We sell garden equipment, and owners of mid-size lawns ask us for a machine that mows by itself. We need a robotic lawn mower that works inside a buried boundary wire and recharges at our existing dock.

1. Volume is 20,000 a year. Aim for €170 complete ex works, without tooling.
2. It keeps up to 1,000 m² cut in 12 working hours a day. Cutting width is 180 mm. The owner sets the cutting height from 30 to 60 mm without tools.
3. It climbs grass slopes of 40 %.
4. It runs 3.6 h on a charge at a mean draw of 30 W.
5. It docks nose first. The dock gives 21 V and 2 A through two sprung prongs, each 14 mm wide, 5 mm thick and 35 mm long, 34 mm apart between centres and 108 mm above the ground. They may meet the mower 8 mm to one side and 6 mm high or low.
6. It is at most 650 mm long, 450 mm wide and 290 mm high, and weighs at most 11 kg.
7. One hand carries it. The place where it is held takes 200 N.
8. It lives outdoors in sun and rain at 0 to 45 °C and is hosed clean: IP66.
9. Safety follows IEC 60335-2-107. The blades stop within 2 s when someone stops or lifts the mower, and stay stopped until it is restarted on purpose. A gloved hand must find the stop at once.
10. It notices a push from any side and turns away, on slopes too.
11. It notices rain. It can be set on the machine and by phone.
12. The owner changes worn blades with one hand tool.

---

## What the lawn and the slope ask for

- **Area.** At 0.35 m/s and 180 mm the mower sweeps 0.35 × 0.18 × 3,600 = 227 m²/h. Twelve hours hold two runs of 3.6 h and leave 4.8 h for the charge between them (6 Ah at 2 A take 3 h, plus the taper), so it sweeps 1,630 m² a day.
- **Slope.** I plan for 10.1 kg, or 99 N. A 40 % slope pulls with 99 × sin 21.8° = 37 N. With 9 N allowed for rolling in grass, the wheels must push 46 N.
- **Carrying.** 200 N acts upward at the tail.
- **Stones.** Both drives at rated torque push one point of the blade guard with 2 × 4 / 0.1025 = 78 N.
- **Energy.** 30 W for 3.6 h is 108 Wh: ten 18650 cells, 18 V and 6 Ah.

## Layout choices

| Question | Chosen | Rejected | Why it loses |
|---|---|---|---|
| Drive | two rear wheels, two free casters | four driven wheels | two more gearmotors, even without brakes, add 1.62 kg, which passes the 11 kg limit, and add cost |
| Cutter | three loose blades on a disc | rigid steel bar, 180 × 40 × 3 | at 3,100 rpm the bar holds 25 J; a loose 2.7 g blade holds 0.7 J |
| Height setting | knob and helical drum | gearmotor | it needs a motor, driver and cable for a setting seldom changed |
| Bump sensing | floating shell read by a magnet | fixed shell, motor current | climbing already takes 46 N, so a bump must exceed that to be noticed |
| Sealing | one tub and lid | a box for each device | every box adds seals and glands |

The gearmotors lie across the tub on the wheel axis. Their brakes fill 40 of the 46 mm between the two motors. The battery stands behind them and the main board lies above. The cutter hangs ahead of the axle, between wheels and casters. The mower measures 566 × 402 × 259 mm.

## Pushing 46 N up wet grass

Each 205 mm wheel needs 23 N × 0.1025 m = 2.4 N m. A 20 W brushless motor with a 100:1 planetary gearbox gives 4 N m rated and 7 N m peak. I estimate that two thirds of the weight rests on these wheels. The tyres then need a friction of 46/61 = 0.75, so each has two staggered rows of 12 lugs, 7 mm high, with tips 2 mm wide.

Shorted motors only slow the wheels, and a mower stopped or switched off on a steep slope would creep. Each drive motor therefore has a spring-applied brake that current holds off. Straight up or down the slope, each wheel must hold 37/2 = 18.5 N. Across it, the nose also wants to swing downhill: the weight lies about 91 mm ahead of the axle and the wheels stand 346 mm apart, which loads each with 37 × 91 / 346 = 9.7 N. At the worst angle one wheel holds √(18.5² + 9.7²) = 21 N, or 2.1 N m, which is 0.021 N m at its motor. The brake gives 0.05 N m, and the 5 N m that this makes at the wheel stay below the gearbox's peak.

The wheel's middle lies 25 mm outside its outer bearing, and the bearings are 14.5 mm apart. A static 33 N becomes 33 × 39.5/14.5 = 90 N on the outer 6901, which is light duty.

A nut on plastic would loosen as the plastic creeps. The wheel is therefore moulded round a steel hexagon with longer collars, so that only steel lies in the clamp.

Each caster runs on a bent 5/16 inch rod instead of a fork, which saves a bracket. With the whole 99 N on one caster, the rod's side leg sees 99 × 36 / 49 mm³ = 73 MPa; annealed 304 yields near 205. The stem drops 8 mm when the nose leaves the ground, and a Hall switch reads that.

## Cutting without reaching a finger

A 57 mm motor drives the disc directly: 0.15 N m at 3,100 rpm is 49 W. Each blade pulls on its pivot with 0.0027 kg × 325² × 0.072 m = 21 N. One 3 mm hex key changes the blades.

The shield ends 5 mm below the blades. Its slots are 10 mm wide, less than a 12 mm test finger, and let grass in and clippings out. With the shell centred, the blade circle lies 116 mm behind the skirt's front edge.

## A height slide that must not jam

The drum's rib has a lead of 36 mm, so 300° gives 30 mm, with seven click positions. Lifting 9 N takes 9 × 36 / 2π = 52 N mm before friction. The follower pins push 24 mm beside the guide rod. With a bush 45 mm long, the slide locks only at a friction of 45 / (2 × 24) = 0.94. Two polymer liners keep it far below that. A slotted eye on a second rod stops rotation.

## Feeling bumps, lifts and the stop

The shell stands on three posts with bending springs. It floats 8 mm each way and rises 6 mm. A three-axis Hall sensor under a magnet tells the direction of a push. Three more Hall sensors read the posts' rise. After 6 mm, hooks and a toe catch the chassis, so the posts never carry it.

The stop button is 94 × 48 mm. It rides on a lever pivoted 48 mm ahead of its middle, because a guide could jam under an off-centre push. The switch opens two contacts: one cuts the motor relays, the other clears a latch that only a key press and the controller set again.

## Meeting the dock

The slot is 72 × 22 mm and narrows to 8.3 mm high. A prong against the throat's roof still presses its contact down by 3.6 mm. A divider separates the two.

## Materials and processes at 20,000 a year

| Pieces | Material | Process | Reason, and what it asks |
|---|---|---|---|
| Shell, bumper, skirt, trims, hatch, button | ASA | injection moulding | stands sun; about 3 mm walls, draft, 3° at the shell's vents |
| Tub, lid | PC-ABS | injection moulding | tough; handle in one with the tub |
| End caps, motor cup, disc, hooks, lever | PA6-GF30 | injection moulding | stiff; the cup's bush is reamed |
| Wheel, tyre | PP-GF30, TPE | injection moulding, overmoulded | no tyre to fit |
| Shield | PP-GF30 | injection moulding | takes up no water |
| Drum, knob | acetal | injection moulding | slides dry |
| Wheel adapter | sintered stainless steel | sintering | hexagon and flat without machining |
| Caster stem | stainless 304 | bent rod | cross pins replace shoulders |
| Blades | stainless 420 | stamped, hardened, ground | edge on both sides |
| Disc hub | aluminium 6061-T6 | turned | bore and face true in one chucking |
| Contacts | phosphor bronze | stamped, nickel plated | springy |
| Bellows, boots | EPDM | rubber moulding | must strip off a core |

Motors with their brakes, gearboxes, bearings, seals, battery, switches, LCD and standard fasteners are bought.

## Keeping water out, and cables free

A 4 mm sponge cord lies in a 2.8 mm groove, squeezed by 30 % under 16 screws. Shaft seals, an O-ring, a bellows and boots close the moving joints, gaskets and more O-rings the fixed ones, and a membrane vent evens out the pressure. The blade motor's leads have a loop for 30 mm of travel. The shell's cable ends in an M12 plug, so the shell lifts off.

## Assembly and service

Cutter, drum, drives and casters go into the tub, then battery and boards. The lid is built separately and closed, and the chassis is leak tested. Wheels follow, then the shell snaps onto its posts, and hooks, skirt and tail panel are screwed to it. Blades change from below. The battery lies under the sealed lid, so changing it means taking off the shell, the height knob, the lid with its 16 screws and the battery's bracket.

## Check against the brief

1. Cost: not costed; the parts must be priced against €170 before release. Hand-set height, two drives, bent caster stems and moulded structure serve it; the wheel brakes add to it.
2. Area: to be tested; it sweeps 1,630 m² a day, but its paths overlap. Width 180 mm and height 30 to 60 mm: met.
3. Slope: torque met, 2.4 against 4 N m; a wheel that must push alone needs 4.7 N m, above its rating but below its 7 N m peak. Grip on wet grass is to be tested; at the friction of 0.6 assumed under point 10, the tyres would hold only 37 of the 46 N and slip. Their lugs are therefore coarse and sharp so that they dig in, and may mark the lawn. The mower itself must climb 40 % on wet grass, as the 0.75 rests on an estimated wheel load. At 0.6 it needs 46 / 0.6 = 77 N on the driven wheels, so weight must move back.
4. Running time: missed. 30 W for 3.6 h takes all 108 Wh of a new, full pack, and the dock's 21 V, less the charging diode's drop, cannot fill it. Cells of 3.5 Ah would give 126 Wh. Long grass draws more, and I allow 2.5 W of the 30 W for holding off the wheel brakes, so the mean draw is to be tested.
5. Dock: the slot takes the stated offsets, with only about 0.5 mm left beside the divider, which tolerances can use up, so the divider needs a pointed nose; charging to be tested. Boundary wire: two pickups provided, to be tested.
6. Size: met, 566 × 402 × 259 mm. Mass: 10.1 kg is planned, only 8 % under the limit, so a complete mower must be weighed.
7. Handle: to be tested at its roots in the tub's wall. The bar itself holds: freely supported over 116 mm, it sees about 20 MPa, and PC-ABS yields near 50. When the mower hangs from it nose down, the hand pulls it rearward, which gives about 24 MPa. Fingers have 23 mm.
8. IP66, and running at 0 to 45 °C: to be tested. Charging stops once the pack passes 45 °C, as it will in the closed tub on such a day; cells that may charge hotter are needed.
9. Safety: the circuits are provided; the 2 s and the standard's probes are to be tested, as is finding the red button in gloves. Lifting by the handle is a miss: casters and shell stay seated and the tilt sensor must allow a 40 % slope, so the tail can rise 150 mm unnoticed. The handle needs a switch.
10. Bumps: sensing provided, to be tested, on slopes too. At full speed the mower carries 0.6 J and needs about 16 mm to stop on 40 N of grip (0.6 × 66 N). The float is 8 mm, so its stops take the rest. Down a 40 % slope the 37 N of grip at best cancel the pull, so stopping there also needs more weight on the driven wheels.
11. Rain and settings: provided by two probes, keys, LCD and radio; to be tested.
12. Blades: met, one key. Threadlocker on their screws would have to be renewed at each change, and if the owner forgot it, a blade could fly off. The screws therefore carry a nylon locking patch, and every pack of blades holds new ones.

The wheel brakes are strong enough for a 40 % slope whichever way the mower points. Their tyres may still slide: across the slope each must hold √(18.5² + 9.7²) = 21 N, but at a friction of 0.6 it grips with only 0.6 × 61 / 2 = 18 N. With the 77 N of point 3 it would grip with 23 N. Nose down, the slope also takes load off the braked wheels, so their hold on wet grass is to be tested both across the slope and nose down. Release also waits for this test and for the climb under point 3.

design.py (build123d, millimetres) builds the pieces and their assembly, and ends with product, the parts list, where each made piece names the folder of its shop programs. Its other words: bodies: what moves as one, the first standing still; joins: how the copies of a body hold; joints: a tree, each at 0 in the pose drawn; stops: copies that meet at the end of a range; loops: pins that close a linkage; couples: gears, screws, belts and cables; followers: pushed along until they touch; rolls: how it runs on the floor; springs: their two ends; cables: drawn only; order: each copy with the way it comes from, and how far; show: about six seconds of the product at work; along: threaded on before the wire is fixed; slings: cloth or cord fast to two bodies; yearly: how many are made in a year; spec: the ratings, loads, sizes and flows of such a product; drives: what moves each axis; tools: tool points with their payload. Part 1 of 4:

FILE: design.py
"""Robotic lawn mower, 180 mm cut. Origin on the ground under the rear axle; x to its left, y to its tail, z up."""
from functools import cache
from math import asin, atan, atan2, cos, degrees, hypot, radians, sin, sqrt, tan

from build123d import *


# Mouldings and their screws
WALL, DRAFT = 3, 1
SHUT_OFF = 3  # degrees, where a mould's halves shut on each other
GATE_SINK = 0.7  # room for a gate's vestige
BOSS_D, PILOT_D, CLEAR_D = 8.6, 3.5, 4.5  # for 4.2 thread-forming screws
SMALL_BOSS_D, SMALL_PILOT_D, SMALL_CLEAR_D = 6.4, 2.4, 3.2  # for 2.9 thread-forming screws
TOWER_D, TOWER_WALL = 17, 2.2
RIB, ROOT_R = 1.8, 1.2  # ribs, and the round at the root of a rib or wall
SEAT_GRIP, SQUEEZE = 0.2, 0.3  # of a moulded seat on its bearing, and of a rubber flange

# Shell
NOSE_Y, NOSE_Z, RIDGE_X, RIDGE_Y, HEIGHT = -398, 182.5, 103, -22, 259
CORNER_Y, HAUNCH_Y, HAUNCH_Z, TAIL_Y = -352, 119, 222.5, 163
SEAM_X, SEAM_Z, SIDE_LEAN = 164, 126, 0.21
SHELL_GATE_Y, SHELL_GATE_W = -150, 8  # under its right edge
BROW = [(0, NOSE_Y), (76, -382.5), (148, -355)]
SEAM = [(0, -400), (66, -393), (132, -372), (151, -358.5), (160, -340), (SEAM_X, -318)]
WAIST = [(0, -399), (60, -390.5), (120, -372.3), (141, -360), (152.5, -340), (156.5, -316)]  # halfway up, where the front corners are hollow
TAIL_BOW = (75, 148)
ARCH_FOOT_Y, ARCH_TOP_Y, ARCH_TOP_Z, TAIL_RIM = -127, -89.5, 208, 4
SCOOP = [(71, -203), (124, -203), (102, -60), (83, -60)]
SCOOP_FALL, SCOOP_VENT_W = 1, 16
RECESS = [(48, 4), (85, 24), (108, 125)]
RECESS_FLOOR_Z, RECESS_FALL = 241.5, 9.4
HATCH_W, HATCH_Y, HATCH_GAP, HATCH_SINK = 126, -222, 0.8, 0.8  # it sinks by so many degrees toward the ridge
HINGE_Y, HINGE_Z, HINGE_D, HINGE_PIN_L, HATCH_OPEN = HATCH_Y + 9, 214.9, 4, 24, 120
KEEPER_X, KEEPER_PITCH, KEEPER_Z, KEEPER_T = 67.5, 20, 207, 2.5
KNUCKLE_X, HATCH_RIB_L, CATCH_Y = (HATCH_W / 2 - 17, HATCH_W / 2 - 1), 180, -7
BUTTON_W, BUTTON_L, BUTTON_Y, BUTTON_TOP, BUTTON_TRAVEL = 94, 48, 64, 246.5, 3
BUTTON_WELL_Z, BUTTON_STEM_X, BUTTON_COLLAR, BUTTON_SEAT_Z, SWITCH_D = 222, 30, 4, 241, 16
LEVER_Y, LEVER_W, LEVER_RIB, LEVER_KEEPER_X = 16, 14, 5, 42
RAIN_Y, RAIN_PITCH, RAIN_Z = 18, 9, 240.5
BUMP_AT, BUMP_Z = (-92, -80), 169.5  # level with the middle of the three posts, so that every push moves it

# Bumper, skirt, arch trims and tail panel
BAND_X, BAND_Z, SKIRT_Z = 173, 93.5, 46
BAND = [(0, -402), (66, -396), (132, -379), (157, -358), (168, -331), (BAND_X, -298)]
SKIRT_TOP = [(0, -390), (62, -385), (122, -370), (150, -350), (162, -324), (166, -292)]
SKIRT_TAPER, SKIRT_END_TOP, SKIRT_END_FOOT = 2, -137, -158
SLOT_W, SLOT_H, SLOT_Z, SLOT_PAD_W = 72, 22, 108, 90
SILL_END, FUNNEL_END, FUNNEL_WALL = (-394.5, 103), (-384, 111.5), 2.4  # y, z where the slot's floor and roof end
TRIM_FOOT_X, TRIM_TOP_X, TRIM_END_X, TRIM_RIM = 197, 172, 149, 4.5
TAIL_X, TAIL_CORNER_Y, TAIL_LEAN, TAIL_FOOT_Z, TAIL_EDGE_Z, TAIL_WING_Y = 141.5, 117, 5, 96, 114, 58
BUMPER_TOWERS = [(112, -345, 174), (134, -230, 190), (132, -152, 200)]  # x, y, top
SKIRT_TOWERS, SKIRT_TOWER_Z = [(73, -365), (150, -195)], 108
TRIM_SCREWS, TRIM_FOOT_SCREW = [(129, -60), (127, 70)], (152, -129)
TAIL_SCREWS, TAIL_TAB_Z = [(64, 135), (112, 114)], 198
SHELL_HOOK_X, SHELL_HOOK_PITCH, SHELL_HOOK_T = 143, 60, 4
SIDE_LUG_X, SIDE_LUG_W, TAIL_LUG_Y, TAIL_LUG_W = 144, 18, 139, 24  # on the chassis, over the shell's hooks
HANDLE_W, HANDLE_Y, HANDLE_L, HANDLE_Z, HANDLE_H, HANDLE_R = 124, 136, 10, 66, 16, 10
FINGER_W, FINGER_Y, FINGER_Z = 108, 102, 110  # the tub's wall steps in before the handle

# Drive wheels
WHEEL_D, WHEEL_W, WHEEL_X, WIDTH = 205, 44, 151, 402
AXLE_Z = WHEEL_D / 2
LUGS, LUG_H, LUG_ROOT, LUG_TIP, LUG_END = 12, 7, 8, 2, 3
RIM_R, HUBCAP_R, HUBCAP_FLAT_R, HUBCAP_RISE = 91.5, 87.5, 64, 3.5
PRY_W, PRY_DEPTH, PRY_TURN = 6, 3, 100
SWIRL_ARMS, SWIRL_R, SWIRL_T, SWIRL_EYE, SWIRL_TURN = 5, 75, 2.5, 16, 49
SWIRL_EDGE = [(56, 23), (SWIRL_R, 60), (SWIRL_R, 95)]  # radius, angle
SWIRL_WINDOW = [(16.5, 0), (44, 20), (63, 60), (63, 85)]
WEB_Z, HOOK_R, HOOK_TURN, HOOK_W, PEG_R, PEG_TURN = 27, 69, 77, 9, 49, 22
WEB_T, ADAPTER_AF, ADAPTER_L, ADAPTER_COLLAR_D, ADAPTER_COLLAR_L = 3.5, 24, 12, 16, 3.8

# Casters
CASTER_X, CASTER_Y, CASTER_D, CASTER_W, TRAIL = 105, -286, 70, 36, 14
STEM_D, STEM_BEND, STEM_SIDE, STEM_NECK_Z = 7.938, 12, 36, 77  # 5/16 inch rod, a slip fit in the bearings
CASTER_SEAT_Z, CASTER_TOWER_D, CASTER_BEARING_Z, CASTER_SCREW_R, END_PLAY = 106, 29.4, 4, 21, 0.3
CASTER_DROP, CASTER_MAGNET, DROP_SWITCH, DROP_SWITCH_HOLES = 8, (5, 5), (12, 32, 5), 24

# Chassis
TUB = [(48, -362), (116, -78), (116, 80), (70, 116)]
TUB_WALL, TUB_R, TUB_FLANGE, RIM_Z = 4, 14, 6, 140
CORNER_R = TUB_WALL / 2  # inside the corners of tub and lid; outside, one wall more
TUB_FLOOR_Z, DECK_Z, SUMP_Y = 46, 102, -78
POCKET_Y, POCKET_W, POCKET_L, POCKET_Z = -312, 82, 44, 64
CORD_D, CORD_GROOVE_W, CORD_GROOVE_H = 4, 5, 2.8
LID_SCREW_OUT, EAR_W = 7.5, 26
LID_WALL, LID_FRONT_Z, LID_REAR_Z, LID_STEP_Y = 4, 144, 166, -150
CONSOLE_W, CONSOLE_FRONT_Y, CONSOLE_REAR_Y, CONSOLE_Z = 134, -233, 6, 200
PANEL_W, PANEL_L, PANEL_Y, PANEL_Z = 106, 118, -72, 216
LCD_W, LCD_L, LCD_Y, KEYS_Y, KEY_PITCH, KEY_W, KEY_L = 62, 32, -96, -49, (18, 16), 13, 10
DISPLAY_SIZE, DISPLAY_HOLES, DISPLAY_Z = (90, 102), (82, 94), 202.5
MAIN_SIZE, MAIN_HOLES, MAIN_Y, MAIN_Z, MAIN_REST_X = (180, 112), (164, 96), -12, 130, 16
BOUNDARY_SIZE, BOUNDARY_HOLES, BOUNDARY_Z = (66, 30), 24, 77
HALL_SIZE, HALL_HOLES, BUMP_SIZE, BUMP_HOLES = (46, 20), 38, (40, 18), 32
BOARD_T, BOARD_R = 1.6, 3
MAIN_PLUGS = {"battery": (-1, 43), "main switch": (-17, 43), "thermistor": (-30, 47), "charge": (-3, -47), "shell": (20, 32), "display": (8, -47), "boundary": (58, -47),
              "left drive": (66, 47), "left halls": (50, 47), "right drive": (-46, 47), "right halls": (-62, 47), "blade": (-45, -47), "blade halls": (-30, -47),
              "front lift": (45, -47), "left lift": (82, 25), "right lift": (-82, 25), "left caster": (33, -47), "right caster": (71, -47), "bump": (-64, 12)}
DISPLAY_PLUG, BOUNDARY_PLUG, HALL_PLUG = (0, 46), (0, -10), (0, 3.5)
BATTERY, BATTERY_Y, BATTERY_PAD, BATTERY_PAD_R, BRACKET_X, BRACKET_Z = (100, 42, 72), 76, (80, 30, 3), 3, 61, 124
CONTACT_X, CONTACT_Y, CONTACT_W, CONTACT_T, CONTACT_REACH, CONTACT_PEG = 17, -342, 14, 0.4, 23, 8
SHELL_PLUG_AT, VENT_AT, MAIN_SWITCH_AT, MAIN_SWITCH_D, MAIN_SWITCH_TRAVEL = (-32, 92), (32, 92), (41, -148), 22, 2
GLAND_AT = (42, -256)

# Wheel drives
PAD_X, PAD_W, PAD_R, PAD_SCREWS, DRIVE_BORE = 127, 60, 6, 47, 46
GASKET_BORE, GASKET_D, GASKET_T, GASKET_GROOVE = 45, 55, 1.5, 1.2
GEAR_D, GEAR_L, GEAR_PCD, GEAR_PILOT, GEAR_RATIO = 42, 50, 36, 25, 100  # 42 mm planetary gearbox face
DRIVE_MOTOR_L, SHAFT_D, WHEEL_SEAT_D, SHAFT_FLAT = 54, 12, 10, 4.2
BRAKE_D, BRAKE_L = 36, 20  # on the motor's inner end
CAP_T, CAP_BEARINGS, CAP_SEAL_Z, CAP_L = 4, (3.5, 18), 24.5, 30

# Cutter, drawn at the middle of its travel
CUT_W, CUT_Z, CUT_TRAVEL, CUTTER_Y = 180, 45, 30, -182
BLADE_L, BLADE_W, BLADE_T, BLADE_HOLE, BLADES, BLADE_PIVOT_R = 35, 18, 0.61, 6.2, 3, 66
DISC_R, DISC_Z, DISH_Z = 78, CUT_Z + 1, CUT_Z + 6
HUB_D, HUB_Z, HUB_T, HUB_PCD = 36, CUT_Z + 9, 9, 25
SHIELD, SHIELD_R, SHIELD_Z, SHIELD_T, SHIELD_FOOT = [(40, -97), (120, -17), (120, 57), (80, 97)], 40, CUT_Z + 19.8, 3, CUT_Z - 5
COMB_SLOTS, COMB_PITCH, COMB_GAP, COMB_TOP = 8, 22, 10, CUT_Z + 7
CUP_D, CUP_Z, CUP_TOP, CUP_SCREW_R = 75, CUT_Z + 24, 135, 32
MOTOR_D, MOTOR_L, MOTOR_PCD, MOTOR_Z, SPINDLE_D, MOTOR_PILOT = 57, 50, 32, CUT_Z + 33, 8, (16, 2)  # 57 mm brushless motor face
WELL_R, RING_SCREW_R, BELLOWS_T = 39.5, 59, 1.5
ROD_R, ROD_TURNS, ROD_D, ROD_L, ROD_Z = 49, (67.5, 202.5), 6, 90, 104.5
BUSH_Z, BUSH_L, LINER_D, LINER_L = 129, 45, 8, 8
LINER_AS_SOLD = (ROD_D + 0.08, LINER_D + 0.05)  # bore and outside; pressed into an H7 seat, its bore closes to E10
DRUM_D, DRUM_TOP, DRUM_LEAD, DRUM_RIB_R, DRUM_RIB_T, DRUM_RIB_Z, DRUM_SWEEP = 52, 188.7, 36, 32, 3.5, 164.5, 330
FOLLOWER_D, NECK_D, KNOB_D, KNOB_TOP, KNOB_TURN, CLICKS, DETENT_R, DETENT_BOSS_D = 5, 16, 42, 215, 300, 7, 18.5, 9

# Shell posts
POSTS = [(0, -298, LID_FRONT_Z), (76, 68, LID_REAR_Z), (-76, 68, LID_REAR_Z)]
POST_WELL_D, POST_WELL_H, POST_H, POST_BEND_Z, POST_LIFT, POST_OVERTRAVEL, FLOAT = 20, 24, 45, 16, 6, 1.5, 8
POST_SCREW_X, PLUNGER_D, BALL_D, FLOAT_STOP = HALL_HOLES / 2, 11, 10, FLOAT + 0.5
SOCKET_D, SOCKET_DROP, SOCKET_TOP, SOCKET_EAR, SOCKET_SCREW_X = 14, 3, 8, (0.5, 4), 12  # heights from the ball's centre
BEND_SPRING = dict(wire=2, outer=11.4, start=4, length=24)
LIFT_SPRING = dict(wire=1, outer=17.4, start=3 - POST_WELL_H, length=POST_WELL_H - 3)
STOP_SPRING = dict(wire=0.8, outer=14.4, start=BUTTON_WELL_Z, length=BUTTON_SEAT_Z - BUTTON_WELL_Z)
DETENT_SPRING = dict(wire=0.45, outer=3.9, start=194, length=6.84)


# ---------------------------------------------------------------- features

def lean(height, draft=DRAFT):
    return abs(height) * tan(radians(draft))


def polar(radius, angle):
    return radius * cos(radians(angle)), radius * sin(radians(angle))


def pairs(points):
    """Each point and its mirror image on the right side."""
    return [(side * p[0], *p[1:]) for p in points for side in (1, -1)]


def whole(half):
    """A symmetric outline from its left half, nose to tail."""
    return [*half, *((-x, y) for x, y in reversed(half))]


def inset(points, by, closed=True):
    """An anticlockwise run of points, moved inward."""
    p = [Vector(*q) for q in points]
    ways = [(b - a).normalized() for a, b in zip(p, p[1:] + p[:1])]
    before, after = ([ways[-1], *ways[:-1]], ways) if closed else ([ways[0], *ways[:-1]], [*ways[:-1], ways[-2]])
    moved = [q + Vector(-a.Y - b.Y, a.X + b.X) * (by / (1 + a.dot(b))) for q, a, b in zip(p, before, after)]
    return [(q.X, q.Y) for q in moved]


def outline(points, radius=0):
    face = Face(Wire.make_polygon(points))
    face = face if face.normal_at().Z > 0 else Face(Wire.make_polygon(points[::-1]))
    return face.fillet_2d(radius, face.vertices()) if radius else face


class Pin(BasePartObject):
    """A boss or cored hole along z: d across at z0, narrowing by its draft toward z1."""

    def __init__(self, d, z0, z1, draft=DRAFT, mode=Mode.ADD):
        base, h = Plane((0, 0, z0), x_dir=(1, 0, 0), z_dir=(0, 0, z1 - z0)), abs(z1 - z0)
        super().__init__(Solid.make_cone(d / 2, d / 2 - lean(h, draft), h, base) if draft else Solid.make_cylinder(d / 2, h, base), mode=mode)


class Pilot(Pin):
    """A cored hole with the least draft, its mouth at z0."""

    def __init__(self, d, z0, z1):
        super().__init__(d, z0, z1, 0.5, Mode.SUBTRACT)


class Slab(BasePartObject):
    """An outline at z0 with round corners, narrowing by its draft toward z1."""

    def __init__(self, points, z0, z1, radius=0, draft=DRAFT, mode=Mode.ADD):
        face, rise = outline(points, radius), (0, 0, abs(z1 - z0))
        solid = Solid.extrude_taper(face, rise, draft) if draft else Solid.extrude(face, rise)
        super().__init__(Pos(0, 0, z0) * (solid if z1 > z0 else solid.mirror(Plane.XY)), mode=mode)


class Pad(Slab):
    """A rectangular slab or rib, w along x and l along y."""

    def __init__(self, w, l, z0, z1, radius=0, draft=DRAFT, mode=Mode.ADD):
        super().__init__(whole([(w / 2, -l / 2), (w / 2, l / 2)]), z0, z1, radius, draft, mode)


class Turned(BasePartObject):
    """A profile of (radius, z) points, revolved about z."""

    def __init__(self, profile, mode=Mode.ADD):
        super().__init__(Solid.revolve(Face(Wire.make_polygon([(r, 0, z) for r, z in profile])), 360, Axis.Z), mode=mode)


class Across(BasePartObject):
    """A side profile of (y, z) points, extruded from x0 to x1."""

    def __init__(self, profile, x0=-260, x1=260, radius=0, mode=Mode.ADD):
        super().__init__(Solid.extrude(Plane.YZ.offset(x0) * outline(profile, radius), (x1 - x0, 0, 0)), mode=mode)


def corners(part, hollow):
    """The edges where two faces meet at 30 degrees or more: the inside corners, or the outside ones."""
    beside, found = {}, ShapeList()
    for face in part.faces():
        for edge in face.edges():
            beside.setdefault(edge, []).append(face)
    for edge, faces in beside.items():
        first, second = (face.normal_at(edge @ 0.5) for face in (faces[0], faces[-1]))
        if first.cross(second).dot(edge % 0.5) * (-1 if hollow else 1) > 0.5:
            found.append(edge)
    return found


def level(edges, z):
    """Those that lie at that height."""
    return edges.filter_by(lambda edge: all(abs((edge @ along).Z - z) < 0.01 for along in (0, 0.5, 1)))


def tower(z0, z1, inward=0):
    """Profile of a hollow screw tower that rises from z0 to z1, taken inward from its outside."""
    return [(0, z0 - bool(inward)), (TOWER_D / 2 - inward, z0 - bool(inward)), (TOWER_D / 2 - inward - lean(z1 - z0), z1 - inward * WALL / TOWER_WALL), (0, z1 - inward * WALL / TOWER_WALL)]


# ---------------------------------------------------------------- shell

ROOF_RISE = (HEIGHT - NOSE_Z) / (RIDGE_Y - NOSE_Y)
DECK_FALL = (HEIGHT - HAUNCH_Z) / (HAUNCH_Y - RIDGE_Y)
DECK_FACE = Plane((0, RIDGE_Y, HEIGHT), x_dir=(1, 0, 0), z_dir=(0, DECK_FALL, 1))


def finger_recess(under):
    """What is cut from the deck behind the hatch."""
    floor, deck = tilted(RECESS[0][1], RECESS_FLOOR_Z - under, -RECESS_FALL), DECK_FACE.offset(-under)
    with BuildPart() as p:
        with Locations(floor):
            Slab([(x, y - RECESS[0][1]) for x, y in inset(whole(RECESS), -under - lean(18, 14))], 18 + under, -WALL, draft=14)
        if under == WALL:  # round where it hangs from the deck
            with Locations(deck):
                Pad(WIDTH, WIDTH, 0, 30, draft=0)
            fillet(corners(p.part, True), ROOT_R)
        split(bisect_by=Plane(floor), keep=Keep.TOP)
    return p.part


def roof_z(y, under=0):
    return HEIGHT + ROOF_RISE * (y - RIDGE_Y) - under * hypot(1, ROOF_RISE)


def deck_z(y, under=0):
    return HEIGHT - DECK_FALL * (y - RIDGE_Y) - under * hypot(1, DECK_FALL)


def waist_z(y):
    return (SEAM_Z + roof_z(y)) / 2


def side_x(z, under=0):
    return SEAM_X - SIDE_LEAN * (z - SEAM_Z) - under * hypot(1, SIDE_LEAN)


def arch_y(z):
    return ARCH_FOOT_Y + (ARCH_TOP_Y - ARCH_FOOT_Y) * (z - BAND_Z) / (ARCH_TOP_Z - BAND_Z)


def lip_z(y):
    return ARCH_TOP_Z + (HAUNCH_Z - TAIL_RIM - ARCH_TOP_Z) * (y - ARCH_TOP_Y) / (HAUNCH_Y - ARCH_TOP_Y)


def arch(inward=0):
    """Side profile of the room under the shell's rim: wheel arch and tail."""
    return inset([(arch_y(30), 30), (260, 30), (260, deck_z(260) - TAIL_RIM), (HAUNCH_Y, lip_z(HAUNCH_Y)), (ARCH_TOP_Y, ARCH_TOP_Z)], inward)


def nose_wire(front, corner, end):
    """A closed section from its left half: front curve, corner curve and the side's end."""
    left = [Edge.make_three_point_arc(*front), Edge.make_spline(corner), Edge.make_line(corner[-1], end)]
    return Wire([*left, Edge.make_line(end, (-end[0], *end[1:])), *(e.mirror(Plane.YZ) for e in reversed(left))])


def level_wire(curve, z, inward=0, end_y=200):
    p = [(x, y, z) for x, y in inset(curve, inward, closed=False)]
    p[0] = (0, curve[0][1] + inward, z)
    return nose_wire(p[:3], p[2:], (p[-1][0], end_y, z))


def tail_outline(x, corner_y, bow, tip_y, z, front_y, flare=0):
    """Two arcs that meet in a crease at the tail."""
    left = [Edge.make_line((x + flare, front_y, z), (x, corner_y, z)), Edge.make_three_point_arc((x, corner_y, z), (*bow, z), (0, tip_y, z))]
    return Wire([*left, *(e.mirror(Plane.YZ) for e in reversed(left)), Edge.make_line((-x - flare, front_y, z), (x + flare, front_y, z))])


def tilted(y, z, angle):
    return Location((0, y, z), (angle, 0, 0))


@cache
def hull(under=0):
    """The shell's faceted body, so far under its outer face."""
    # inside, the brow's corner is rounder, so that the core draws
    brow = [(0, NOSE_Y + under), (BROW[1][0], BROW[1][1] + under * 1.04), (BROW[2][0] - under * 6, BROW[2][1] - under * 1.7)]
    corner_y = CORNER_Y + under * 6
    corner = [brow[2], (BROW[2][0] + 1.3 - under * 2.1, BROW[2][1] + 1.2 + under * 1.5), (side_x(roof_z(corner_y, under), under), corner_y)]
    top = nose_wire(*([(x, y, roof_z(y, under)) for x, y in run] for run in (brow, corner)), (side_x(roof_z(200, under), under), 200, roof_z(200, under)))
    plan = [(0, WAIST[0][1] + under), *inset(WAIST, under, closed=False)[1:-1], *((side_x(waist_z(y), under), y) for y in (WAIST[-1][1], 200))]
    waist = [(x, y, waist_z(y)) for x, y in plan]
    a, b, c = (Vector(p) for p in ((side_x(roof_z(CORNER_Y + 3)), CORNER_Y + 3, roof_z(CORNER_Y + 3)), (RIDGE_X, RIDGE_Y, HEIGHT), (side_x(HAUNCH_Z), HAUNCH_Y, HAUNCH_Z)))
    shoulder = Plane(a, z_dir=(c - a).cross(b - a)).offset(-under)
    ends = [tail_outline(190, 89 + out, (TAIL_BOW[0], TAIL_BOW[1] + out), TAIL_Y + out, z, -450) for z, out in ((100, 2.8 - under), (320, -2.8 - under))]
    with BuildPart() as p:
        add(Solid.make_loft([level_wire(SEAM, SEAM_Z, under), nose_wire(waist[:3], waist[2:-1], waist[-1]), top]))
        if under == WALL:  # round inside the brow
            fillet(corners(p.part, False).filter_by_position(Axis.Z, NOSE_Z - 10, HEIGHT).filter_by_position(Axis.Y, NOSE_Y, corner_y), WALL / 2)
        split(bisect_by=DECK_FACE.offset(-under), keep=Keep.BOTTOM)
        # scoops and finger recess
        mouth = SCOOP[0][1]
        with Locations(tilted(mouth, roof_z(mouth) - under - 0.02, SCOOP_FALL)):
            for side in (1, -1):
                plan = [(side * x, y - mouth) for x, y in inset(SCOOP, -under - lean(40, 2))]
                Slab(plan, 40, 0, draft=2, mode=Mode.SUBTRACT)
        if not under:  # round along the scoops' floors
            fillet(corners(p.part, True).filter_by_position(Axis.Y, mouth + 1, SCOOP[2][1] - 1), ROOT_R)
        add(finger_recess(under), mode=Mode.SUBTRACT)
        if under == WALL:  # round where the scoops hang from the roof
            fillet(corners(p.part, False).filter_by_position(Axis.Y, mouth + 1, RIDGE_Y - 20).filter_by_position(Axis.X, -SCOOP[1][0], SCOOP[1][0]), WALL / 2)
        # shoulders and tail
        for side in (1, -1):
            o, n = shoulder.origin, shoulder.z_dir
            split(bisect_by=Plane((side * o.X, o.Y, o.Z), z_dir=(side * n.X, n.Y, n.Z)), keep=Keep.BOTTOM)
        add(Solid.make_loft(ends, ruled=True), mode=Mode.INTERSECT)
        if under == WALL:  # round inside the flanks' and the deck's creases
            fillet(corners(p.part, False).filter_by(lambda edge: (edge @ 0.5).Z > NOSE_Z).sort_by(SortBy.LENGTH)[-2:], WALL / 2)
            fillet(corners(p.part, False).filter_by_position(Axis.Y, RECESS[1][1], HAUNCH_Y / 2).filter_by(lambda edge: abs((edge @ 0.5).X) > RIDGE_X), ROOT_R)
    return p.part


ROOF_ANGLE = degrees(atan(ROOF_RISE))
HATCH_FACE = tilted(HATCH_Y, roof_z(HATCH_Y), ROOF_ANGLE - HATCH_SINK)
LEDGE_Y, LEDGE_L = 25, 174  # along the hatch's face


def hatch_hull(under=0):
    """The hatch's own faces, which sink into the roof from its front edge."""
    return hull(under).rotate(Axis(HATCH_FACE.position, (1, 0, 0)), -HATCH_SINK)


def hatch_zone(gap, draft=0):
    """What is cut from the skin as the hatch."""
    gap_on_top = gap + lean(270 - roof_z(HATCH_Y), draft)
    with BuildPart() as p:
        with Locations((0, (HATCH_Y + 30) / 2)):
            Pad(HATCH_W + 2 * gap_on_top, 30 - HATCH_Y + 2 * gap_on_top, 270, 200, 2 + gap_on_top, draft)
        Across([(-12, 190), (40, 190), (40, RECESS_FLOOR_Z + 1 - gap), (-12, RECESS_FLOOR_Z + 1 - gap)], mode=Mode.SUBTRACT)
    return p.part


def ledges(z0, z1, x0=-5, x1=3.8, longer=0, draft=DRAFT):
    """A bar along each side of the hatch, from its face and its edge."""
    with BuildPart() as p:
        with Locations(*(HATCH_FACE * Pos(x, y) for x, y in pairs([((HATCH_W + x0 + x1) / 2, LEDGE_Y + LEDGE_L / 2)]))):
            Pad(x1 - x0, LEDGE_L + longer, z0, z1, draft=draft)
    return p.part


def scoop_vents():
    """The open end of each scoop."""
    (outer, y), (inner, _) = SCOOP[2:]
    with BuildPart() as p:
        with Locations(*pairs([((outer + inner) / 2, y + 1.9)])):
            Pad(SCOOP_VENT_W + 2.4, 7.4, roof_z(SCOOP[0][1], 5), roof_z(y, WALL + 0.5), draft=SHUT_OFF)  # its edges lean
    return p.part


def button_well(under, top, mode):
    with Locations((0, BUTTON_Y + 0.5)):  # the button swings a little to the rear
        grow = 2 * (under + 0.6 + lean(top - BUTTON_WELL_Z))
        Pad(BUTTON_W + grow, BUTTON_L + 1 + grow, top, BUTTON_WELL_Z - under, 6 + grow / 2, mode=mode)


LEVER_Z = BUTTON_WELL_Z - 1.5 * WALL
LEVER_KEEPER_Z, LEVER_KEEPERS = LEVER_Z - HINGE_Z + KEEPER_Z, pairs([(LEVER_KEEPER_X, LEVER_Y)])
LEVER_SCREWS = [(x, y + way * KEEPER_PITCH / 2) for x, y in LEVER_KEEPERS for way in (-1, 1)]
KEEPER_SCREWS = pairs([(KEEPER_X, HINGE_Y + way * KEEPER_PITCH / 2) for way in (-1, 1)])
BUTTON_STEMS = pairs([(BUTTON_STEM_X, BUTTON_Y)])
RAIN_PROBES = pairs([(RAIN_PITCH / 2, RAIN_Y)])
SHELL_BOSSES = [*pairs(BUMPER_TOWERS), *pairs([(x, y, lip_z(y) + 0.4) for x, y in TRIM_SCREWS]), *pairs([(x, y, TAIL_TAB_Z) for x, y in TAIL_SCREWS])]
SOCKET_SCREWS = pairs([(SOCKET_SCREW_X, 0)])


@cache
def make_shell():
    with BuildPart() as p:
        # bosses, socket tubes and ribs hang from the roof
        for x, y, z in SHELL_BOSSES:
            with Locations((x, y)):
                Pin(BOSS_D + 2 * lean(40, 0.5), z + 40, z, 0.5)
                Pilot(PILOT_D, z, z + 40)
        with Locations(*KEEPER_SCREWS):
            Pin(SMALL_BOSS_D, KEEPER_Z + 20, KEEPER_Z, 0.5)
        add(lever_hangers())
        for x, y, z in POSTS:
            with Locations((x, y, z + POST_H)):
                Pin(SOCKET_D, 27, SOCKET_TOP)
                Pin(SOCKET_D - 5, SOCKET_TOP, 28, 0.5, Mode.SUBTRACT)
                with Locations(*SOCKET_SCREWS):
                    Pin(SMALL_BOSS_D + 0.4, 27, SOCKET_EAR[1], 0.5)
                    Pilot(SMALL_PILOT_D, SOCKET_EAR[1], 28)
        with Locations(BUMP_AT):
            Pin(15.5, 230, BUMP_Z, 0.5)
            Pin(10.1, BUMP_Z, BUMP_Z + 5, 0, Mode.SUBTRACT)
            Pin(9.4, BUMP_Z, 231, 0.5, Mode.SUBTRACT)
        for y in (-328, -278, HATCH_Y - 4.5):
            with Locations((0, y)):
                Pad(310, RIB + 0.2, roof_z(y), roof_z(y) - 10)
        add(ledges(3, -WALL - 2.5))
        add(hull(WALL / 2), mode=Mode.INTERSECT)
        add(hull().cut(hull(WALL), Across(arch(), mode=Mode.PRIVATE)))
        add(scoop_vents(), mode=Mode.SUBTRACT)
        # hatch opening down to its ledges, and catch
        add(hatch_zone(HATCH_GAP, 0.5).cut(ledges(-WALL, -WALL - 4, -6, 6, 2)), mode=Mode.SUBTRACT)
        with Locations((0, HATCH_Y - HATCH_GAP)):  # eased by 0.3, so that the open hatch bears on its knuckles
            Pad(2 * KNUCKLE_X[0], 0.6, HINGE_Z - 2, HINGE_Z + 6, draft=0, mode=Mode.SUBTRACT)
        with Locations((0, CATCH_Y + 2)):
            Pad(14, 18, RECESS_FLOOR_Z, RECESS_FLOOR_Z - 4.2, 3)
        with Locations((0, CATCH_Y)):
            Pin(6.1, RECESS_FLOOR_Z + 1, RECESS_FLOOR_Z - 3, 0, Mode.SUBTRACT)
        with Locations(*KEEPER_SCREWS):
            Pilot(SMALL_PILOT_D, KEEPER_Z, KEEPER_Z + 8.5)
        # stop button's well with its springs' collars, rain sensor's seat
        add(well_wall())
        button_well(0, 246, Mode.SUBTRACT)
        half_w, half_l = BUTTON_W / 2 + 2 * WALL, BUTTON_L / 2 + 2 * WALL
        fillet(corners(p.part, True).filter_by_position(Axis.X, -half_w, half_w).filter_by_position(Axis.Y, BUTTON_Y - half_l, BUTTON_Y + half_l), ROOT_R)
        with Locations(*BUTTON_STEMS):
            Pin(12.5, BUTTON_WELL_Z, BUTTON_WELL_Z + BUTTON_COLLAR, 0.5)
            Pilot(10, BUTTON_WELL_Z + BUTTON_COLLAR, BUTTON_WELL_Z - WALL)
        with Locations((0, BUTTON_Y)):
            Pin(SWITCH_D + 0.2, BUTTON_WELL_Z, BUTTON_WELL_Z - WALL, 0, Mode.SUBTRACT)
        with Locations(*pairs([(15, BUTTON_Y + 16)])):  # drains
            Pin(5, BUTTON_WELL_Z, BUTTON_WELL_Z - WALL, 0, Mode.SUBTRACT)
        with Locations((0, RAIN_Y)):
            Pad(22, 14, RAIN_Z - 6.5, RAIN_Z + 1, 2)
            Pad(18, 10, RAIN_Z + 1, RAIN_Z - 3.5, 1, mode=Mode.SUBTRACT)
        with Locations(*RAIN_PROBES):
            Pin(SMALL_CLEAR_D, RAIN_Z, RAIN_Z - 7, 0, Mode.SUBTRACT)
    return p.part


def lever_hangers():
    """Two bosses for each of the stop lever's keepers, and a web between them that closes its seat."""
    top, over_pin = RECESS_FLOOR_Z + 2, LEVER_KEEPER_Z + roof_z(HINGE_Y, WALL) - KEEPER_Z
    with BuildPart() as p:
        with Locations(*LEVER_KEEPERS):
            Pad(2.2, KEEPER_PITCH, top, LEVER_Z - 3, draft=0.5)
        split(bisect_by=Plane(tilted(LEVER_Y, over_pin, ROOF_ANGLE)), keep=Keep.TOP)
        with Locations(*LEVER_SCREWS):
            Pin(SMALL_BOSS_D + 0.2, top, LEVER_KEEPER_Z, 0.5)
            Pilot(SMALL_PILOT_D, LEVER_KEEPER_Z, LEVER_KEEPER_Z + 24)
    return p.part


def well_wall(under=WALL):
    with BuildPart() as p:
        button_well(under, 246, Mode.ADD)
        split(bisect_by=Plane(tilted(RECESS[0][1], RECESS_FLOOR_Z - 1, -RECESS_FALL)), keep=Keep.BOTTOM)
    return p.part


@cache
def make_hatch():
    with BuildPart() as p:
        for side in (1, -1):
            cheek = [(HINGE_Y - 4.7, HINGE_Z + 10), (HINGE_Y - 4.2, HINGE_Z - 4.2), (HINGE_Y + 4.2, HINGE_Z - 4.2), (HINGE_Y + 4.7, HINGE_Z + 10)]
            Across(cheek, *sorted(side * x for x in KNUCKLE_X), radius=3.8)
            for x in (KNUCKLE_X[0] + 1.6, KNUCKLE_X[1] - 5.6):
                with Locations(HATCH_FACE * Pos(side * x, HINGE_Y + 1 - HATCH_Y + HATCH_RIB_L / 2)):
                    Pad(2.4, HATCH_RIB_L, -1, -9)
        with Locations((0, HINGE_Y - 4.2)):  # ties the knuckles together
            Pad(2 * KNUCKLE_X[1] - 1, 2.4, HINGE_Z + 4, HINGE_Z - 6)
        split(bisect_by=Plane((0, RIDGE_Y - 14, HEIGHT - 2 * WALL), z_dir=(0, 1, -1)), keep=Keep.BOTTOM)  # the ribs run out under the ridge
        with Locations((0, CATCH_Y)):
            Pin(9.4, HEIGHT, RECESS_FLOOR_Z + 0.3)
            Pin(6.1, RECESS_FLOOR_Z, RECESS_FLOOR_Z + 3.3, 0, Mode.SUBTRACT)
            Pin(5.2, RECESS_FLOOR_Z, HEIGHT, 0.5, Mode.SUBTRACT)
        add(hatch_hull(WALL / 2), mode=Mode.INTERSECT)
        add(hatch_hull().cut(hatch_hull(WALL)))
        add(hatch_zone(0), mode=Mode.INTERSECT)
        fillet(corners(p.part, True).filter_by_position(Axis.X, -1, 1).sort_by_distance((0, HINGE_Y, HINGE_Z + 4))[0], ROOT_R)  # behind the tie
        for side in (1, -1):
            add(hinge_bore(side), mode=Mode.SUBTRACT)
    return p.part


def hinge_bore(side, reach=HATCH_W / 2):
    return Solid.make_cylinder(HINGE_D / 2 - 0.02, reach - KNUCKLE_X[0] + 1, Plane((side * (KNUCKLE_X[0] - 1), HINGE_Y, HINGE_Z), z_dir=(side, 0, 0)))


def make_hinge_keeper():
    seat, r = HINGE_Z - KEEPER_Z, HINGE_D / 2 + 0.1
    with BuildPart() as p:
        Pad(7, KEEPER_PITCH + 8, -KEEPER_T, 0, 3)
        Pad(4.4, 12.6, 0, seat + 5)
        split(bisect_by=Plane(tilted(0, roof_z(HINGE_Y, WALL + 0.3) - KEEPER_Z, ROOF_ANGLE)), keep=Keep.BOTTOM)
        Across([(-r, seat - r + 0.05), (r, seat - r + 0.05), (r + 0.1, seat + 8), (-r - 0.1, seat + 8)], -5, 5, r - 0.2, Mode.SUBTRACT)
        with GridLocations(0, KEEPER_PITCH, 1, 2):
            Pin(SMALL_CLEAR_D, 0, -KEEPER_T, 0, Mode.SUBTRACT)
    return p.part


LEVER_ARM = BUTTON_Y - LEVER_Y
BUTTON_SWING = round(degrees(asin(BUTTON_TRAVEL / LEVER_ARM)), 1)
BUTTON_FOOT = BUTTON_WELL_Z + round((LEVER_ARM + BUTTON_L / 2) * sin(radians(BUTTON_SWING)), 2)
PLUNGER_TOP, BUTTON_WALL = BUTTON_WELL_Z + 10, 2.5


def button_body(under):
    """Upright sides and a bevelled top that falls with the recess."""
    flare = lean(30, 40) - 4.2 - under * 0.47
    with BuildPart() as p:
        Pad(BUTTON_W - 2 * under, BUTTON_L - 2 * under, BUTTON_FOOT, BUTTON_FOOT + 30, 9 - under)
        with Locations(tilted(0, BUTTON_TOP - under, -RECESS_FALL)):
            Pad(BUTTON_W + 2 * flare, BUTTON_L + 2 * flare, -30, 0, 9 + flare, 40, Mode.INTERSECT)
        if under == BUTTON_WALL:  # round inside
            fillet(corners(p.part, False).filter_by_position(Axis.Z, BUTTON_FOOT + 1, HEIGHT), BUTTON_WALL)
    return p.part


def make_stop_button():
    with BuildPart() as p:
        with Locations(*pairs([(BUTTON_STEM_X, 0)])):  # stems for the lever, and spring seats
            Pin(8.35, BUTTON_TOP, BUTTON_WELL_Z - WALL, 0.5)
            with PolarLocations(0, 2, 0, 180):
                Pad(16, 1.6, BUTTON_TOP + 1, BUTTON_SEAT_Z)
            Pilot(PILOT_D, BUTTON_WELL_Z - WALL, BUTTON_TOP)
        Pin(10, BUTTON_TOP, PLUNGER_TOP)  # presses the switch
        Pin(6, PLUNGER_TOP, BUTTON_TOP, mode=Mode.SUBTRACT)
        add(button_body(1.2) + Pad(80, 20, BUTTON_WELL_Z - WALL, BUTTON_FOOT, draft=0, mode=Mode.PRIVATE), mode=Mode.INTERSECT)
        add(button_body(0).cut(button_body(BUTTON_WALL)))
    return p.part


def make_stop_lever():
    """Carries the button on two arms, so that it goes down level wherever it is pressed. Its axis is x."""
    half, top = BUTTON_STEM_X + LEVER_W / 2, WALL / 2
    plan = whole([(half, -5), (half, LEVER_ARM + 8), (half - LEVER_W, LEVER_ARM + 8), (half - LEVER_W, 5)])
    with BuildPart() as p:
        Slab(plan, -top, top, 2, 0)
        Slab(plan, -top, -top - LEVER_RIB, 2)
        Slab(inset(plan, 2 - lean(LEVER_RIB)), -top - LEVER_RIB, -top, 2, mode=Mode.SUBTRACT)
        fillet(level(corners(p.part, True), -top), 1)
        with Locations(*pairs([(BUTTON_STEM_X, LEVER_ARM)])):
            Pin(CLEAR_D, -top, top, 0, Mode.SUBTRACT)
        for side in (1, -1):
            with Locations(Plane((0, 0, 0), z_dir=(side, 0, 0))):
                shoulder, end = LEVER_KEEPER_X - 2.6, LEVER_KEEPER_X + 4
                Turned([(0, half - 2), (2.8, half - 2), (2.8, shoulder), (HINGE_D / 2 - 0.05, shoulder), (HINGE_D / 2 - 0.05, end - 0.4), (HINGE_D / 2 - 0.45, end), (0, end)])
    return p.part


# ---------------------------------------------------------------- bumper, skirt, trims and tail

@cache
def band(under=0):
    return Solid.make_loft([level_wire(BAND, BAND_Z, under, -80), level_wire(SEAM, SEAM_Z, under, -80)], ruled=True)


MOUTH_Y = BAND[0][1] + 1


def funnel_z(y):
    """The slot's floor and roof, which lead the dock's prongs onto the contacts."""
    along = lambda end_y, end_z, z: z + (end_z - z) * min(1, max(0, y - MOUTH_Y) / (end_y - MOUTH_Y))
    return along(*SILL_END, SLOT_Z - SLOT_H / 2), along(*FUNNEL_END, SLOT_Z + SLOT_H / 2)


def slot_core(front_y=-410):
    sections = []
    for y, narrower, lower in ((front_y, -0.5, 0), (MOUTH_Y, 0, 0), (SILL_END[0], 0.8, 0), (FUNNEL_END[0], 1.6, -0.2)):
        (floor, roof), half = funnel_z(y), SLOT_W / 2 - narrower
        floor, roof, slant = floor - lower - 0.3 * (y < MOUTH_Y), roof + 0.3 * (y < MOUTH_Y), (roof - floor) / SLOT_H
        sections.append((Plane.XZ.offset(-y) * outline([(-half - slant, floor), (half + slant, floor), (half - slant, roof), (slant - half, roof)], 3)).outer_wire())
    return Solid.make_loft(sections, ruled=True)


def over_funnel():
    """The room between the funnel's roof and the shell, which is open upward."""
    with BuildPart() as p:
        add(Solid.make_loft([level_wire(SEAM, SLOT_Z, WALL + 0.3, -370), level_wire(SEAM, SEAM_Z + 1, WALL, -370)], ruled=True))
        with Locations((0, -390)):
            Pad(2 * CHEEK_X - 2.6, 60, SEAM_Z + 1, SLOT_Z, draft=0.5, mode=Mode.INTERSECT)
        end_y, end_z = FUNNEL_END[0], FUNNEL_END[1] + FUNNEL_WALL
        back = [(-360, SEAM_Z + 2), (end_y + 0.3 + lean(SEAM_Z + 2 - end_z, SHUT_OFF), SEAM_Z + 2), (end_y + 0.3, end_z), (end_y, end_z)]
        Across([(-420, 90), (-360, 90), *back, (MOUTH_Y, SLOT_Z + SLOT_H / 2 + FUNNEL_WALL), (-420, SEAM_Z)], mode=Mode.SUBTRACT)
    return p.part


CHEEK_X = SLOT_W / 2 + 1.4
SHELL_HOOK_SCREWS = pairs([(SHELL_HOOK_X, CASTER_Y + way * SHELL_HOOK_PITCH / 2) for way in (-1, 1)])
FLANGE_Z = SEAM_Z - WALL


@cache
def make_bumper():
    towers, bosses, foot = pairs(BUMPER_TOWERS), pairs(SKIRT_TOWERS), pairs([TRIM_FOOT_SCREW])
    with BuildPart() as p:
        # top flange with an ear for each screw
        extrude(Face(level_wire(SEAM, FLANGE_Z, -5, -80)), WALL, dir=(0, 0, 1))
        extrude(Face(level_wire(SEAM, FLANGE_Z, 11, -70)), WALL, dir=(0, 0, 1), mode=Mode.SUBTRACT)
        for x, y, *_ in (*towers, *bosses, *foot, *SHELL_HOOK_SCREWS):
            way = (0, -1) if y < -330 else (1 if x > 0 else -1, 0)
            with Locations((x + 15 * way[0], y + 15 * way[1])):
                Pad(21 + 30 * abs(way[0]), 21 + 30 * abs(way[1]), FLANGE_Z, SEAM_Z, 10, 0)
        with Locations(*bosses):
            Pin(BOSS_D + 0.3, FLANGE_Z, SKIRT_TOWER_Z, 0.5)
        # the slot's funnel between two cheeks, which stop the floating shell against the tub's nose
        with Locations(*pairs([(CHEEK_X, TUB[0][1] - FLOAT_STOP - 16)])):
            Pad(2.8, 32, SEAM_Z, BAND_Z + 4, draft=0.5)
        (sill_y, sill_z), (end_y, end_z), lap = SILL_END, FUNNEL_END, 3.2
        Across([(MOUTH_Y, SLOT_Z - SLOT_H / 2 - lap), (sill_y, sill_z - lap), (sill_y + 0.1, sill_z + 0.8), (end_y, sill_z + 0.9), (end_y, end_z + FUNNEL_WALL), (end_y - 0.2, SEAM_Z), (MOUTH_Y, SEAM_Z)], -CHEEK_X, CHEEK_X)
        add(over_funnel(), mode=Mode.SUBTRACT)
        add(band(WALL / 2), mode=Mode.INTERSECT)
        add(band().cut(band(WALL)))
        add(slot_pad())
        add(slot_core(), mode=Mode.SUBTRACT)
        Across(arch(), mode=Mode.SUBTRACT)
        for x, y, top in towers:
            with Locations((x, y)):
                Turned(tower(FLANGE_Z, top))
                Turned(tower(FLANGE_Z, top, TOWER_WALL), Mode.SUBTRACT)
                Pin(CLEAR_D, top, top - 5, 0, Mode.SUBTRACT)
        with Locations(*bosses):
            Pilot(PILOT_D, SKIRT_TOWER_Z, FLANGE_Z)
        with Locations(*foot, *SHELL_HOOK_SCREWS):
            Pin(BOSS_D, SEAM_Z, SEAM_Z + 14, 0.5)
            Pilot(PILOT_D, FLANGE_Z, FLANGE_Z + 14.5)
        # round under the flange, and at the roots of towers and bosses
        inside = corners(p.part, True)
        fillet(level(inside, FLANGE_Z).filter_by(lambda edge: edge.length > 50), WALL / 2)
        fillet((level(inside, FLANGE_Z) + level(inside, SEAM_Z)).filter_by(GeomType.CIRCLE).filter_by(lambda edge: edge.radius > PILOT_D), TOWER_WALL / 2)
        with Locations((-SEAM_X, SHELL_GATE_Y)):  # pocket for the shell's gate
            Pad(2 * WALL + 2, SHELL_GATE_W + 2, SEAM_Z, SEAM_Z - GATE_SINK, 0.5, 0, Mode.SUBTRACT)
    return p.part


def make_shell_hook():
    """Bridges two bosses of the bumper under a lug of the chassis; its inner edge stops against the caster's tower. z = 0 is its top."""
    inner = CASTER_X + CASTER_TOWER_D / 2 + FLOAT_STOP - SHELL_HOOK_X
    end = SHELL_HOOK_PITCH / 2 + 7
    with BuildPart() as p:
        Slab([(inner, -14), (-6, -end), (8, -end), (8, end), (-6, end), (inner, 14)], 0, -SHELL_HOOK_T, 4)
        for x, length in ((inner + 3, 30), (-3, SHELL_HOOK_PITCH - 14), (6, 2 * end - 8)):
            with Locations((x, 0)):
                Pad(2.2, length, -SHELL_HOOK_T, -SHELL_HOOK_T - 5)
        with GridLocations(0, SHELL_HOOK_PITCH, 1, 2):
            Pin(CLEAR_D, 0, -SHELL_HOOK_T, mode=Mode.SUBTRACT)
    return p.part


def slot_pad():
    """The raised frame round the charging slot."""
    with BuildPart() as p:
        add(band(-0.7).cut(band(1)))
        with Locations((0, -400)):
            Pad(SLOT_PAD_W, 30, BAND_Z, SEAM_Z, draft=3, mode=Mode.INTERSECT)
    return p.part


SKIRT_FLANGE = 2.5


@cache
def skirt_body(under=0):
    return Solid.make_loft([level_wire(SKIRT_TOP, SKIRT_Z, under + SKIRT_TAPER, -80), level_wire(SKIRT_TOP, BAND_Z + SKIRT_FLANGE, under, -80)], ruled=True)


def skirt_side(inward=0):
    """Side profile of the skirt, with its slanted end."""
    return inset([(-450, SKIRT_Z), (SKIRT_END_FOOT, SKIRT_Z), (2 * SKIRT_END_TOP - SKIRT_END_FOOT, 2 * BAND_Z - SKIRT_Z), (-450, 2 * BAND_Z - SKIRT_Z)], inward)

@cache
def make_skirt():
    towers = pairs(SKIRT_TOWERS)
    with BuildPart() as p:
        for x, y in towers:  # feet and webs of the screw towers
            with Locations(Location((x, y), -90 if y < -330 else 0 if x > 0 else 180)):
                with Locations((15, 0)):
                    Pad(30, 13, SKIRT_Z, SKIRT_Z + WALL, draft=0)
                    Pad(30, 2.6, SKIRT_Z, BAND_Z - 6, draft=0.5)
        add(skirt_body(WALL / 2), mode=Mode.INTERSECT)
        add(skirt_body().fuse(Solid.extrude(Face(level_wire(BAND, BAND_Z, WALL + 1.1, -80)), (0, 0, SKIRT_FLANGE))).cut(skirt_body(WALL)))
        fillet(level(corners(p.part, True), BAND_Z), ROOT_R)  # under the flange
        Across(skirt_side(), radius=10, mode=Mode.INTERSECT)
        with Locations(*towers):
            Turned(tower(SKIRT_Z, SKIRT_TOWER_Z))
            Turned(tower(SKIRT_Z, SKIRT_TOWER_Z, TOWER_WALL), Mode.SUBTRACT)
            Pin(CLEAR_D, SKIRT_TOWER_Z, SKIRT_TOWER_Z - 5, 0, Mode.SUBTRACT)
    return p.part


TRIM_INNER_X, TRIM_LINER_X, TRIM_TAB_Z = 160, 146, FLANGE_Z - WALL
TRIM_FOOT = [(TRIM_FOOT_X - 10, BAND_Z), (TRIM_FOOT_X - 4.5, BAND_Z + 2.5), (TRIM_FOOT_X - 1, BAND_Z + 9)]
TRIM_FACE = Plane((TRIM_TOP_X, ARCH_TOP_Y, ARCH_TOP_Z), z_dir=Vector(TRIM_END_X - TRIM_TOP_X, HAUNCH_Y - ARCH_TOP_Y, lip_z(HAUNCH_Y) - ARCH_TOP_Z).cross(Vector(TRIM_TOP_X - TRIM_FOOT_X, ARCH_TOP_Y - ARCH_FOOT_Y, ARCH_TOP_Z - BAND_Z)))


def trim_layer(depth, inward):
    with BuildPart() as p:
        Across(arch(), 100, 220)
        Across(arch(depth), mode=Mode.SUBTRACT)
        split(bisect_by=TRIM_FACE.offset(-inward), keep=Keep.BOTTOM)
    return p.part


@cache
def make_left_arch_trim():
    with BuildPart() as p:
        add(trim_layer(TRIM_RIM, 0))
        add(trim_layer(TRIM_RIM + 1, WALL).cut(trim_layer(WALL, 0)), mode=Mode.SUBTRACT)
        # seen from the front: round foot, liner and the lip under the shell's rim
        front = [(TRIM_INNER_X, BAND_Z), *TRIM_FOOT, (TRIM_FOOT_X, 230), (120, 230), (120, 203), (142.5, 203), (TRIM_LINER_X, TRIM_TAB_Z), (TRIM_INNER_X - 0.5, TRIM_TAB_Z)]
        extrude(Plane.XZ.offset(150) * outline(front), 150 + HAUNCH_Y - 1, dir=(0, 1, 0), mode=Mode.INTERSECT)
        for y0, y1 in ((-150, TRIM_SCREWS[0][1] - 8), (TRIM_SCREWS[0][1] + 8, TRIM_SCREWS[1][1] - 8), (TRIM_SCREWS[1][1] + 8, 150)):
            Across([(y0, 200), (y1, 200), (y1, 230), (y0, 230)], 110, 141, mode=Mode.SUBTRACT)
        x, y = TRIM_FOOT_SCREW
        with Locations((x + 0.5, y + 3.5)):  # tabs
            Pad(12, 18.5, TRIM_TAB_Z, FLANGE_Z, 1, 0)
        with Locations((x, y)):
            Pin(CLEAR_D, TRIM_TAB_Z, FLANGE_Z, 0, Mode.SUBTRACT)
        for x, y in TRIM_SCREWS:
            with Locations((x, y, lip_z(y))):
                Pin(10, -WALL - 0.4, 0.4, 0)
                Pin(CLEAR_D, -5, 1, 0, Mode.SUBTRACT)
    return p.part


def make_right_arch_trim():
    return mirror(make_left_arch_trim(), about=Plane.YZ)


@cache
def tail_body(under=0):
    sections = []
    for z in (80, 230):
        back = lean(HAUNCH_Z - 10 - z, TAIL_LEAN) * (1 if z < HAUNCH_Z else -1)
        sections.append(tail_outline(TAIL_X - back - under, TAIL_CORNER_Y - under * 0.7, (TAIL_BOW[0], TAIL_BOW[1] - 1.5 - back * 0.6 - under), TAIL_Y - 1.5 - back * 0.7 - under, z, 40, 0.9))
    with BuildPart() as p:
        add(Solid.make_loft(sections, ruled=True))
        if under == WALL:  # round inside its corners
            fillet(corners(p.part, False).filter_by_position(Axis.Z, TAIL_FOOT_Z, HAUNCH_Z).filter_by_position(Axis.Y, TAIL_WING_Y, TAIL_Y), WALL)
    return p.part


SIDE_LUG_Z, TAIL_LUG_Z = FLANGE_Z + POST_LIFT, 132
TAIL_FRONT_EDGE = [(HAUNCH_Y - 0.8, lip_z(HAUNCH_Y - 0.8)), *((y, lip_z(y) - drop) for y, drop in ((HAUNCH_Y - 0.8, WALL), (TAIL_WING_Y, WALL), (TAIL_WING_Y, WALL + 9))),
                   (TAIL_WING_Y + 35, TAIL_FOOT_Z + 1), (TAIL_CORNER_Y - 3, TAIL_FOOT_Z)]
TAIL_REAR_EDGE = [(TAIL_CORNER_Y + 3, TAIL_FOOT_Z + 1), (TAIL_CORNER_Y + 11, TAIL_EDGE_Z), (180, TAIL_EDGE_Z + 2), (180, deck_z(180) - TAIL_RIM), (HAUNCH_Y, lip_z(HAUNCH_Y))]


@cache
def make_tail_panel():
    with BuildPart() as p:
        for x, y in pairs(TAIL_SCREWS):  # slotted tabs
            with Locations(Plane.XZ.shift_origin((x, 0, TAIL_TAB_Z - WALL / 2)).offset(-y)):
                Pad(16.6, WALL + 2 * lean(31, 0.6), -34, 6, draft=0.6)
            with Locations((x, y - 6)):
                Pad(CLEAR_D, 12 + CLEAR_D, TAIL_TAB_Z - 4, TAIL_TAB_Z + 1, 2.2, 0, Mode.SUBTRACT)
        # a toe under the chassis' tail lug, and a cheek on each side of it: they stop the floating shell upward, sideways and forward
        toe_z, cheek_x = TAIL_LUG_Z - POST_LIFT, TAIL_LUG_W / 2 + FLOAT_STOP + 1.2
        with Locations(Plane.XZ.shift_origin((0, 0, toe_z - 1.5)).offset(-TUB[-1][1] - FLOAT_STOP)):
            Pad(2 * cheek_x + 2, 3.4, -38, 0, draft=0.6)
            with Locations(*((x, -4) for x in (-cheek_x / 2, cheek_x / 2))):
                Pad(2.8, 8, -38, -1, draft=0.6)
        for x in (cheek_x, -cheek_x):
            with Locations(Plane.XZ.shift_origin((x, 0, toe_z + 8)).offset(-TUB[-1][1] - TUB_FLANGE - FLOAT_STOP)):
                Pad(3, 32, -32, 0, draft=0.6)
        add(tail_body(WALL / 2), mode=Mode.INTERSECT)
        add(tail_body().cut(tail_body(WALL)))
        roots = corners(p.part, True).filter_by_position(Axis.Y, TAIL_CORNER_Y, TAIL_Y).filter_by_position(Axis.Z, TAIL_EDGE_Z, HAUNCH_Z)
        fillet(roots.filter_by(lambda edge: abs((edge @ 0).Y - (edge @ 1).Y) > 0.01), ROOT_R)
        Across([*TAIL_FRONT_EDGE, *TAIL_REAR_EDGE], mode=Mode.INTERSECT)
    return p.part


# ---------------------------------------------------------------- drive wheels: z outward from the inner face

TYRE_R, MID = WHEEL_D / 2 - LUG_H, WHEEL_W / 2
HUBCAP_TOP = WIDTH / 2 - WHEEL_X - SWIRL_T
ARM_TURNS = [SWIRL_TURN + k * 360 / SWIRL_ARMS for k in range(SWIRL_ARMS)]


def at_arms(radius, turn):
    return [Location(polar(radius, arm + turn), arm + turn) for arm in ARM_TURNS]


def rim_face():
    """The wheel's outside, which the tyre is moulded on."""
    return [(RIM_R - 0.4, 0), (RIM_R, MID - 2), (RIM_R + 1.3, MID - 1.5), (RIM_R + 1.3, MID + 1.5), (RIM_R, MID + 2), (RIM_R - 0.4, WHEEL_W)]


def hexagon(across_flats):
    return [polar(across_flats / sqrt(3), 60 * k) for k in range(6)]


ADAPTER_FOOT = WEB_Z - ADAPTER_L - ADAPTER_COLLAR_L
WHEEL_BOSS_Z, ADAPTER_TOP, ADAPTER_BORE = ADAPTER_FOOT + 0.8, WEB_Z + ADAPTER_COLLAR_L, WHEEL_SEAT_D + 0.06


def flat(at, z0, z1):
    """Cuts a flat on the +x side of a shaft."""
    with Locations((at + 10, 0)):
        Pad(20, 30, z0, z1, draft=0, mode=Mode.SUBTRACT)


def adapter_bore(z0, z1):
    with BuildPart() as p:
        Pin(ADAPTER_BORE, z0, z1, 0)
        flat(SHAFT_FLAT + 0.04, z0, z1)
    return p.part


def adapter_body(z0, z1):
    with BuildPart() as p:
        Slab(hexagon(ADAPTER_AF), z0, z1, 1.5, 0)
    return p.part


def adapter_outside():
    with BuildPart() as p:
        add(adapter_body(WEB_Z - ADAPTER_L, WEB_Z))
        Pin(ADAPTER_COLLAR_D, ADAPTER_FOOT, ADAPTER_TOP, 0)
    return p.part


def make_wheel_adapter():
    """The wheel is moulded round its hexagon; its two collars stand clear, so that the nut clamps only steel."""
    with BuildPart() as p:
        add(adapter_outside())
        add(adapter_bore(ADAPTER_FOOT, ADAPTER_TOP), mode=Mode.SUBTRACT)
    return p.part


def spoke(length):
    """A rib with round roots, on a strip of the web."""
    with BuildPart() as p:
        Pad(length, 6, WEB_Z, WEB_Z + 1, draft=0)
        Pad(length, 2.6, WEB_Z, WHEEL_BOSS_Z + 3, draft=0.5)
        fillet(corners(p.part, True), WEB_T / 4)
    return p.part


@cache
def make_wheel():
    inner = RIM_R - 3
    with BuildPart() as p:
        Turned([*rim_face(), (inner, WHEEL_W), (inner - 0.4, WEB_Z + WEB_T), (0, WEB_Z + WEB_T), (0, WEB_Z), (inner - 0.7, WEB_Z), (inner, 0)])
        fillet([edge for z in (WEB_Z, WEB_Z + WEB_T) for edge in level(corners(p.part, True), z)], WEB_T / 2)
        with PolarLocations(inner / 2 + 8, 2 * SWIRL_ARMS, SWIRL_TURN + HOOK_TURN + 18):  # spokes
            add(spoke(inner - 14.5))
        Slab(hexagon(ADAPTER_AF + 7.6), WEB_Z, WHEEL_BOSS_Z, 4)
        add(adapter_outside(), mode=Mode.SUBTRACT)
        with Locations(*at_arms(HOOK_R + 0.3, HOOK_TURN)):  # slots for the hubcap's hooks
            Pad(3.4, HOOK_W + 1, WEB_Z, WEB_Z + WEB_T, draft=0, mode=Mode.SUBTRACT)
    return p.part
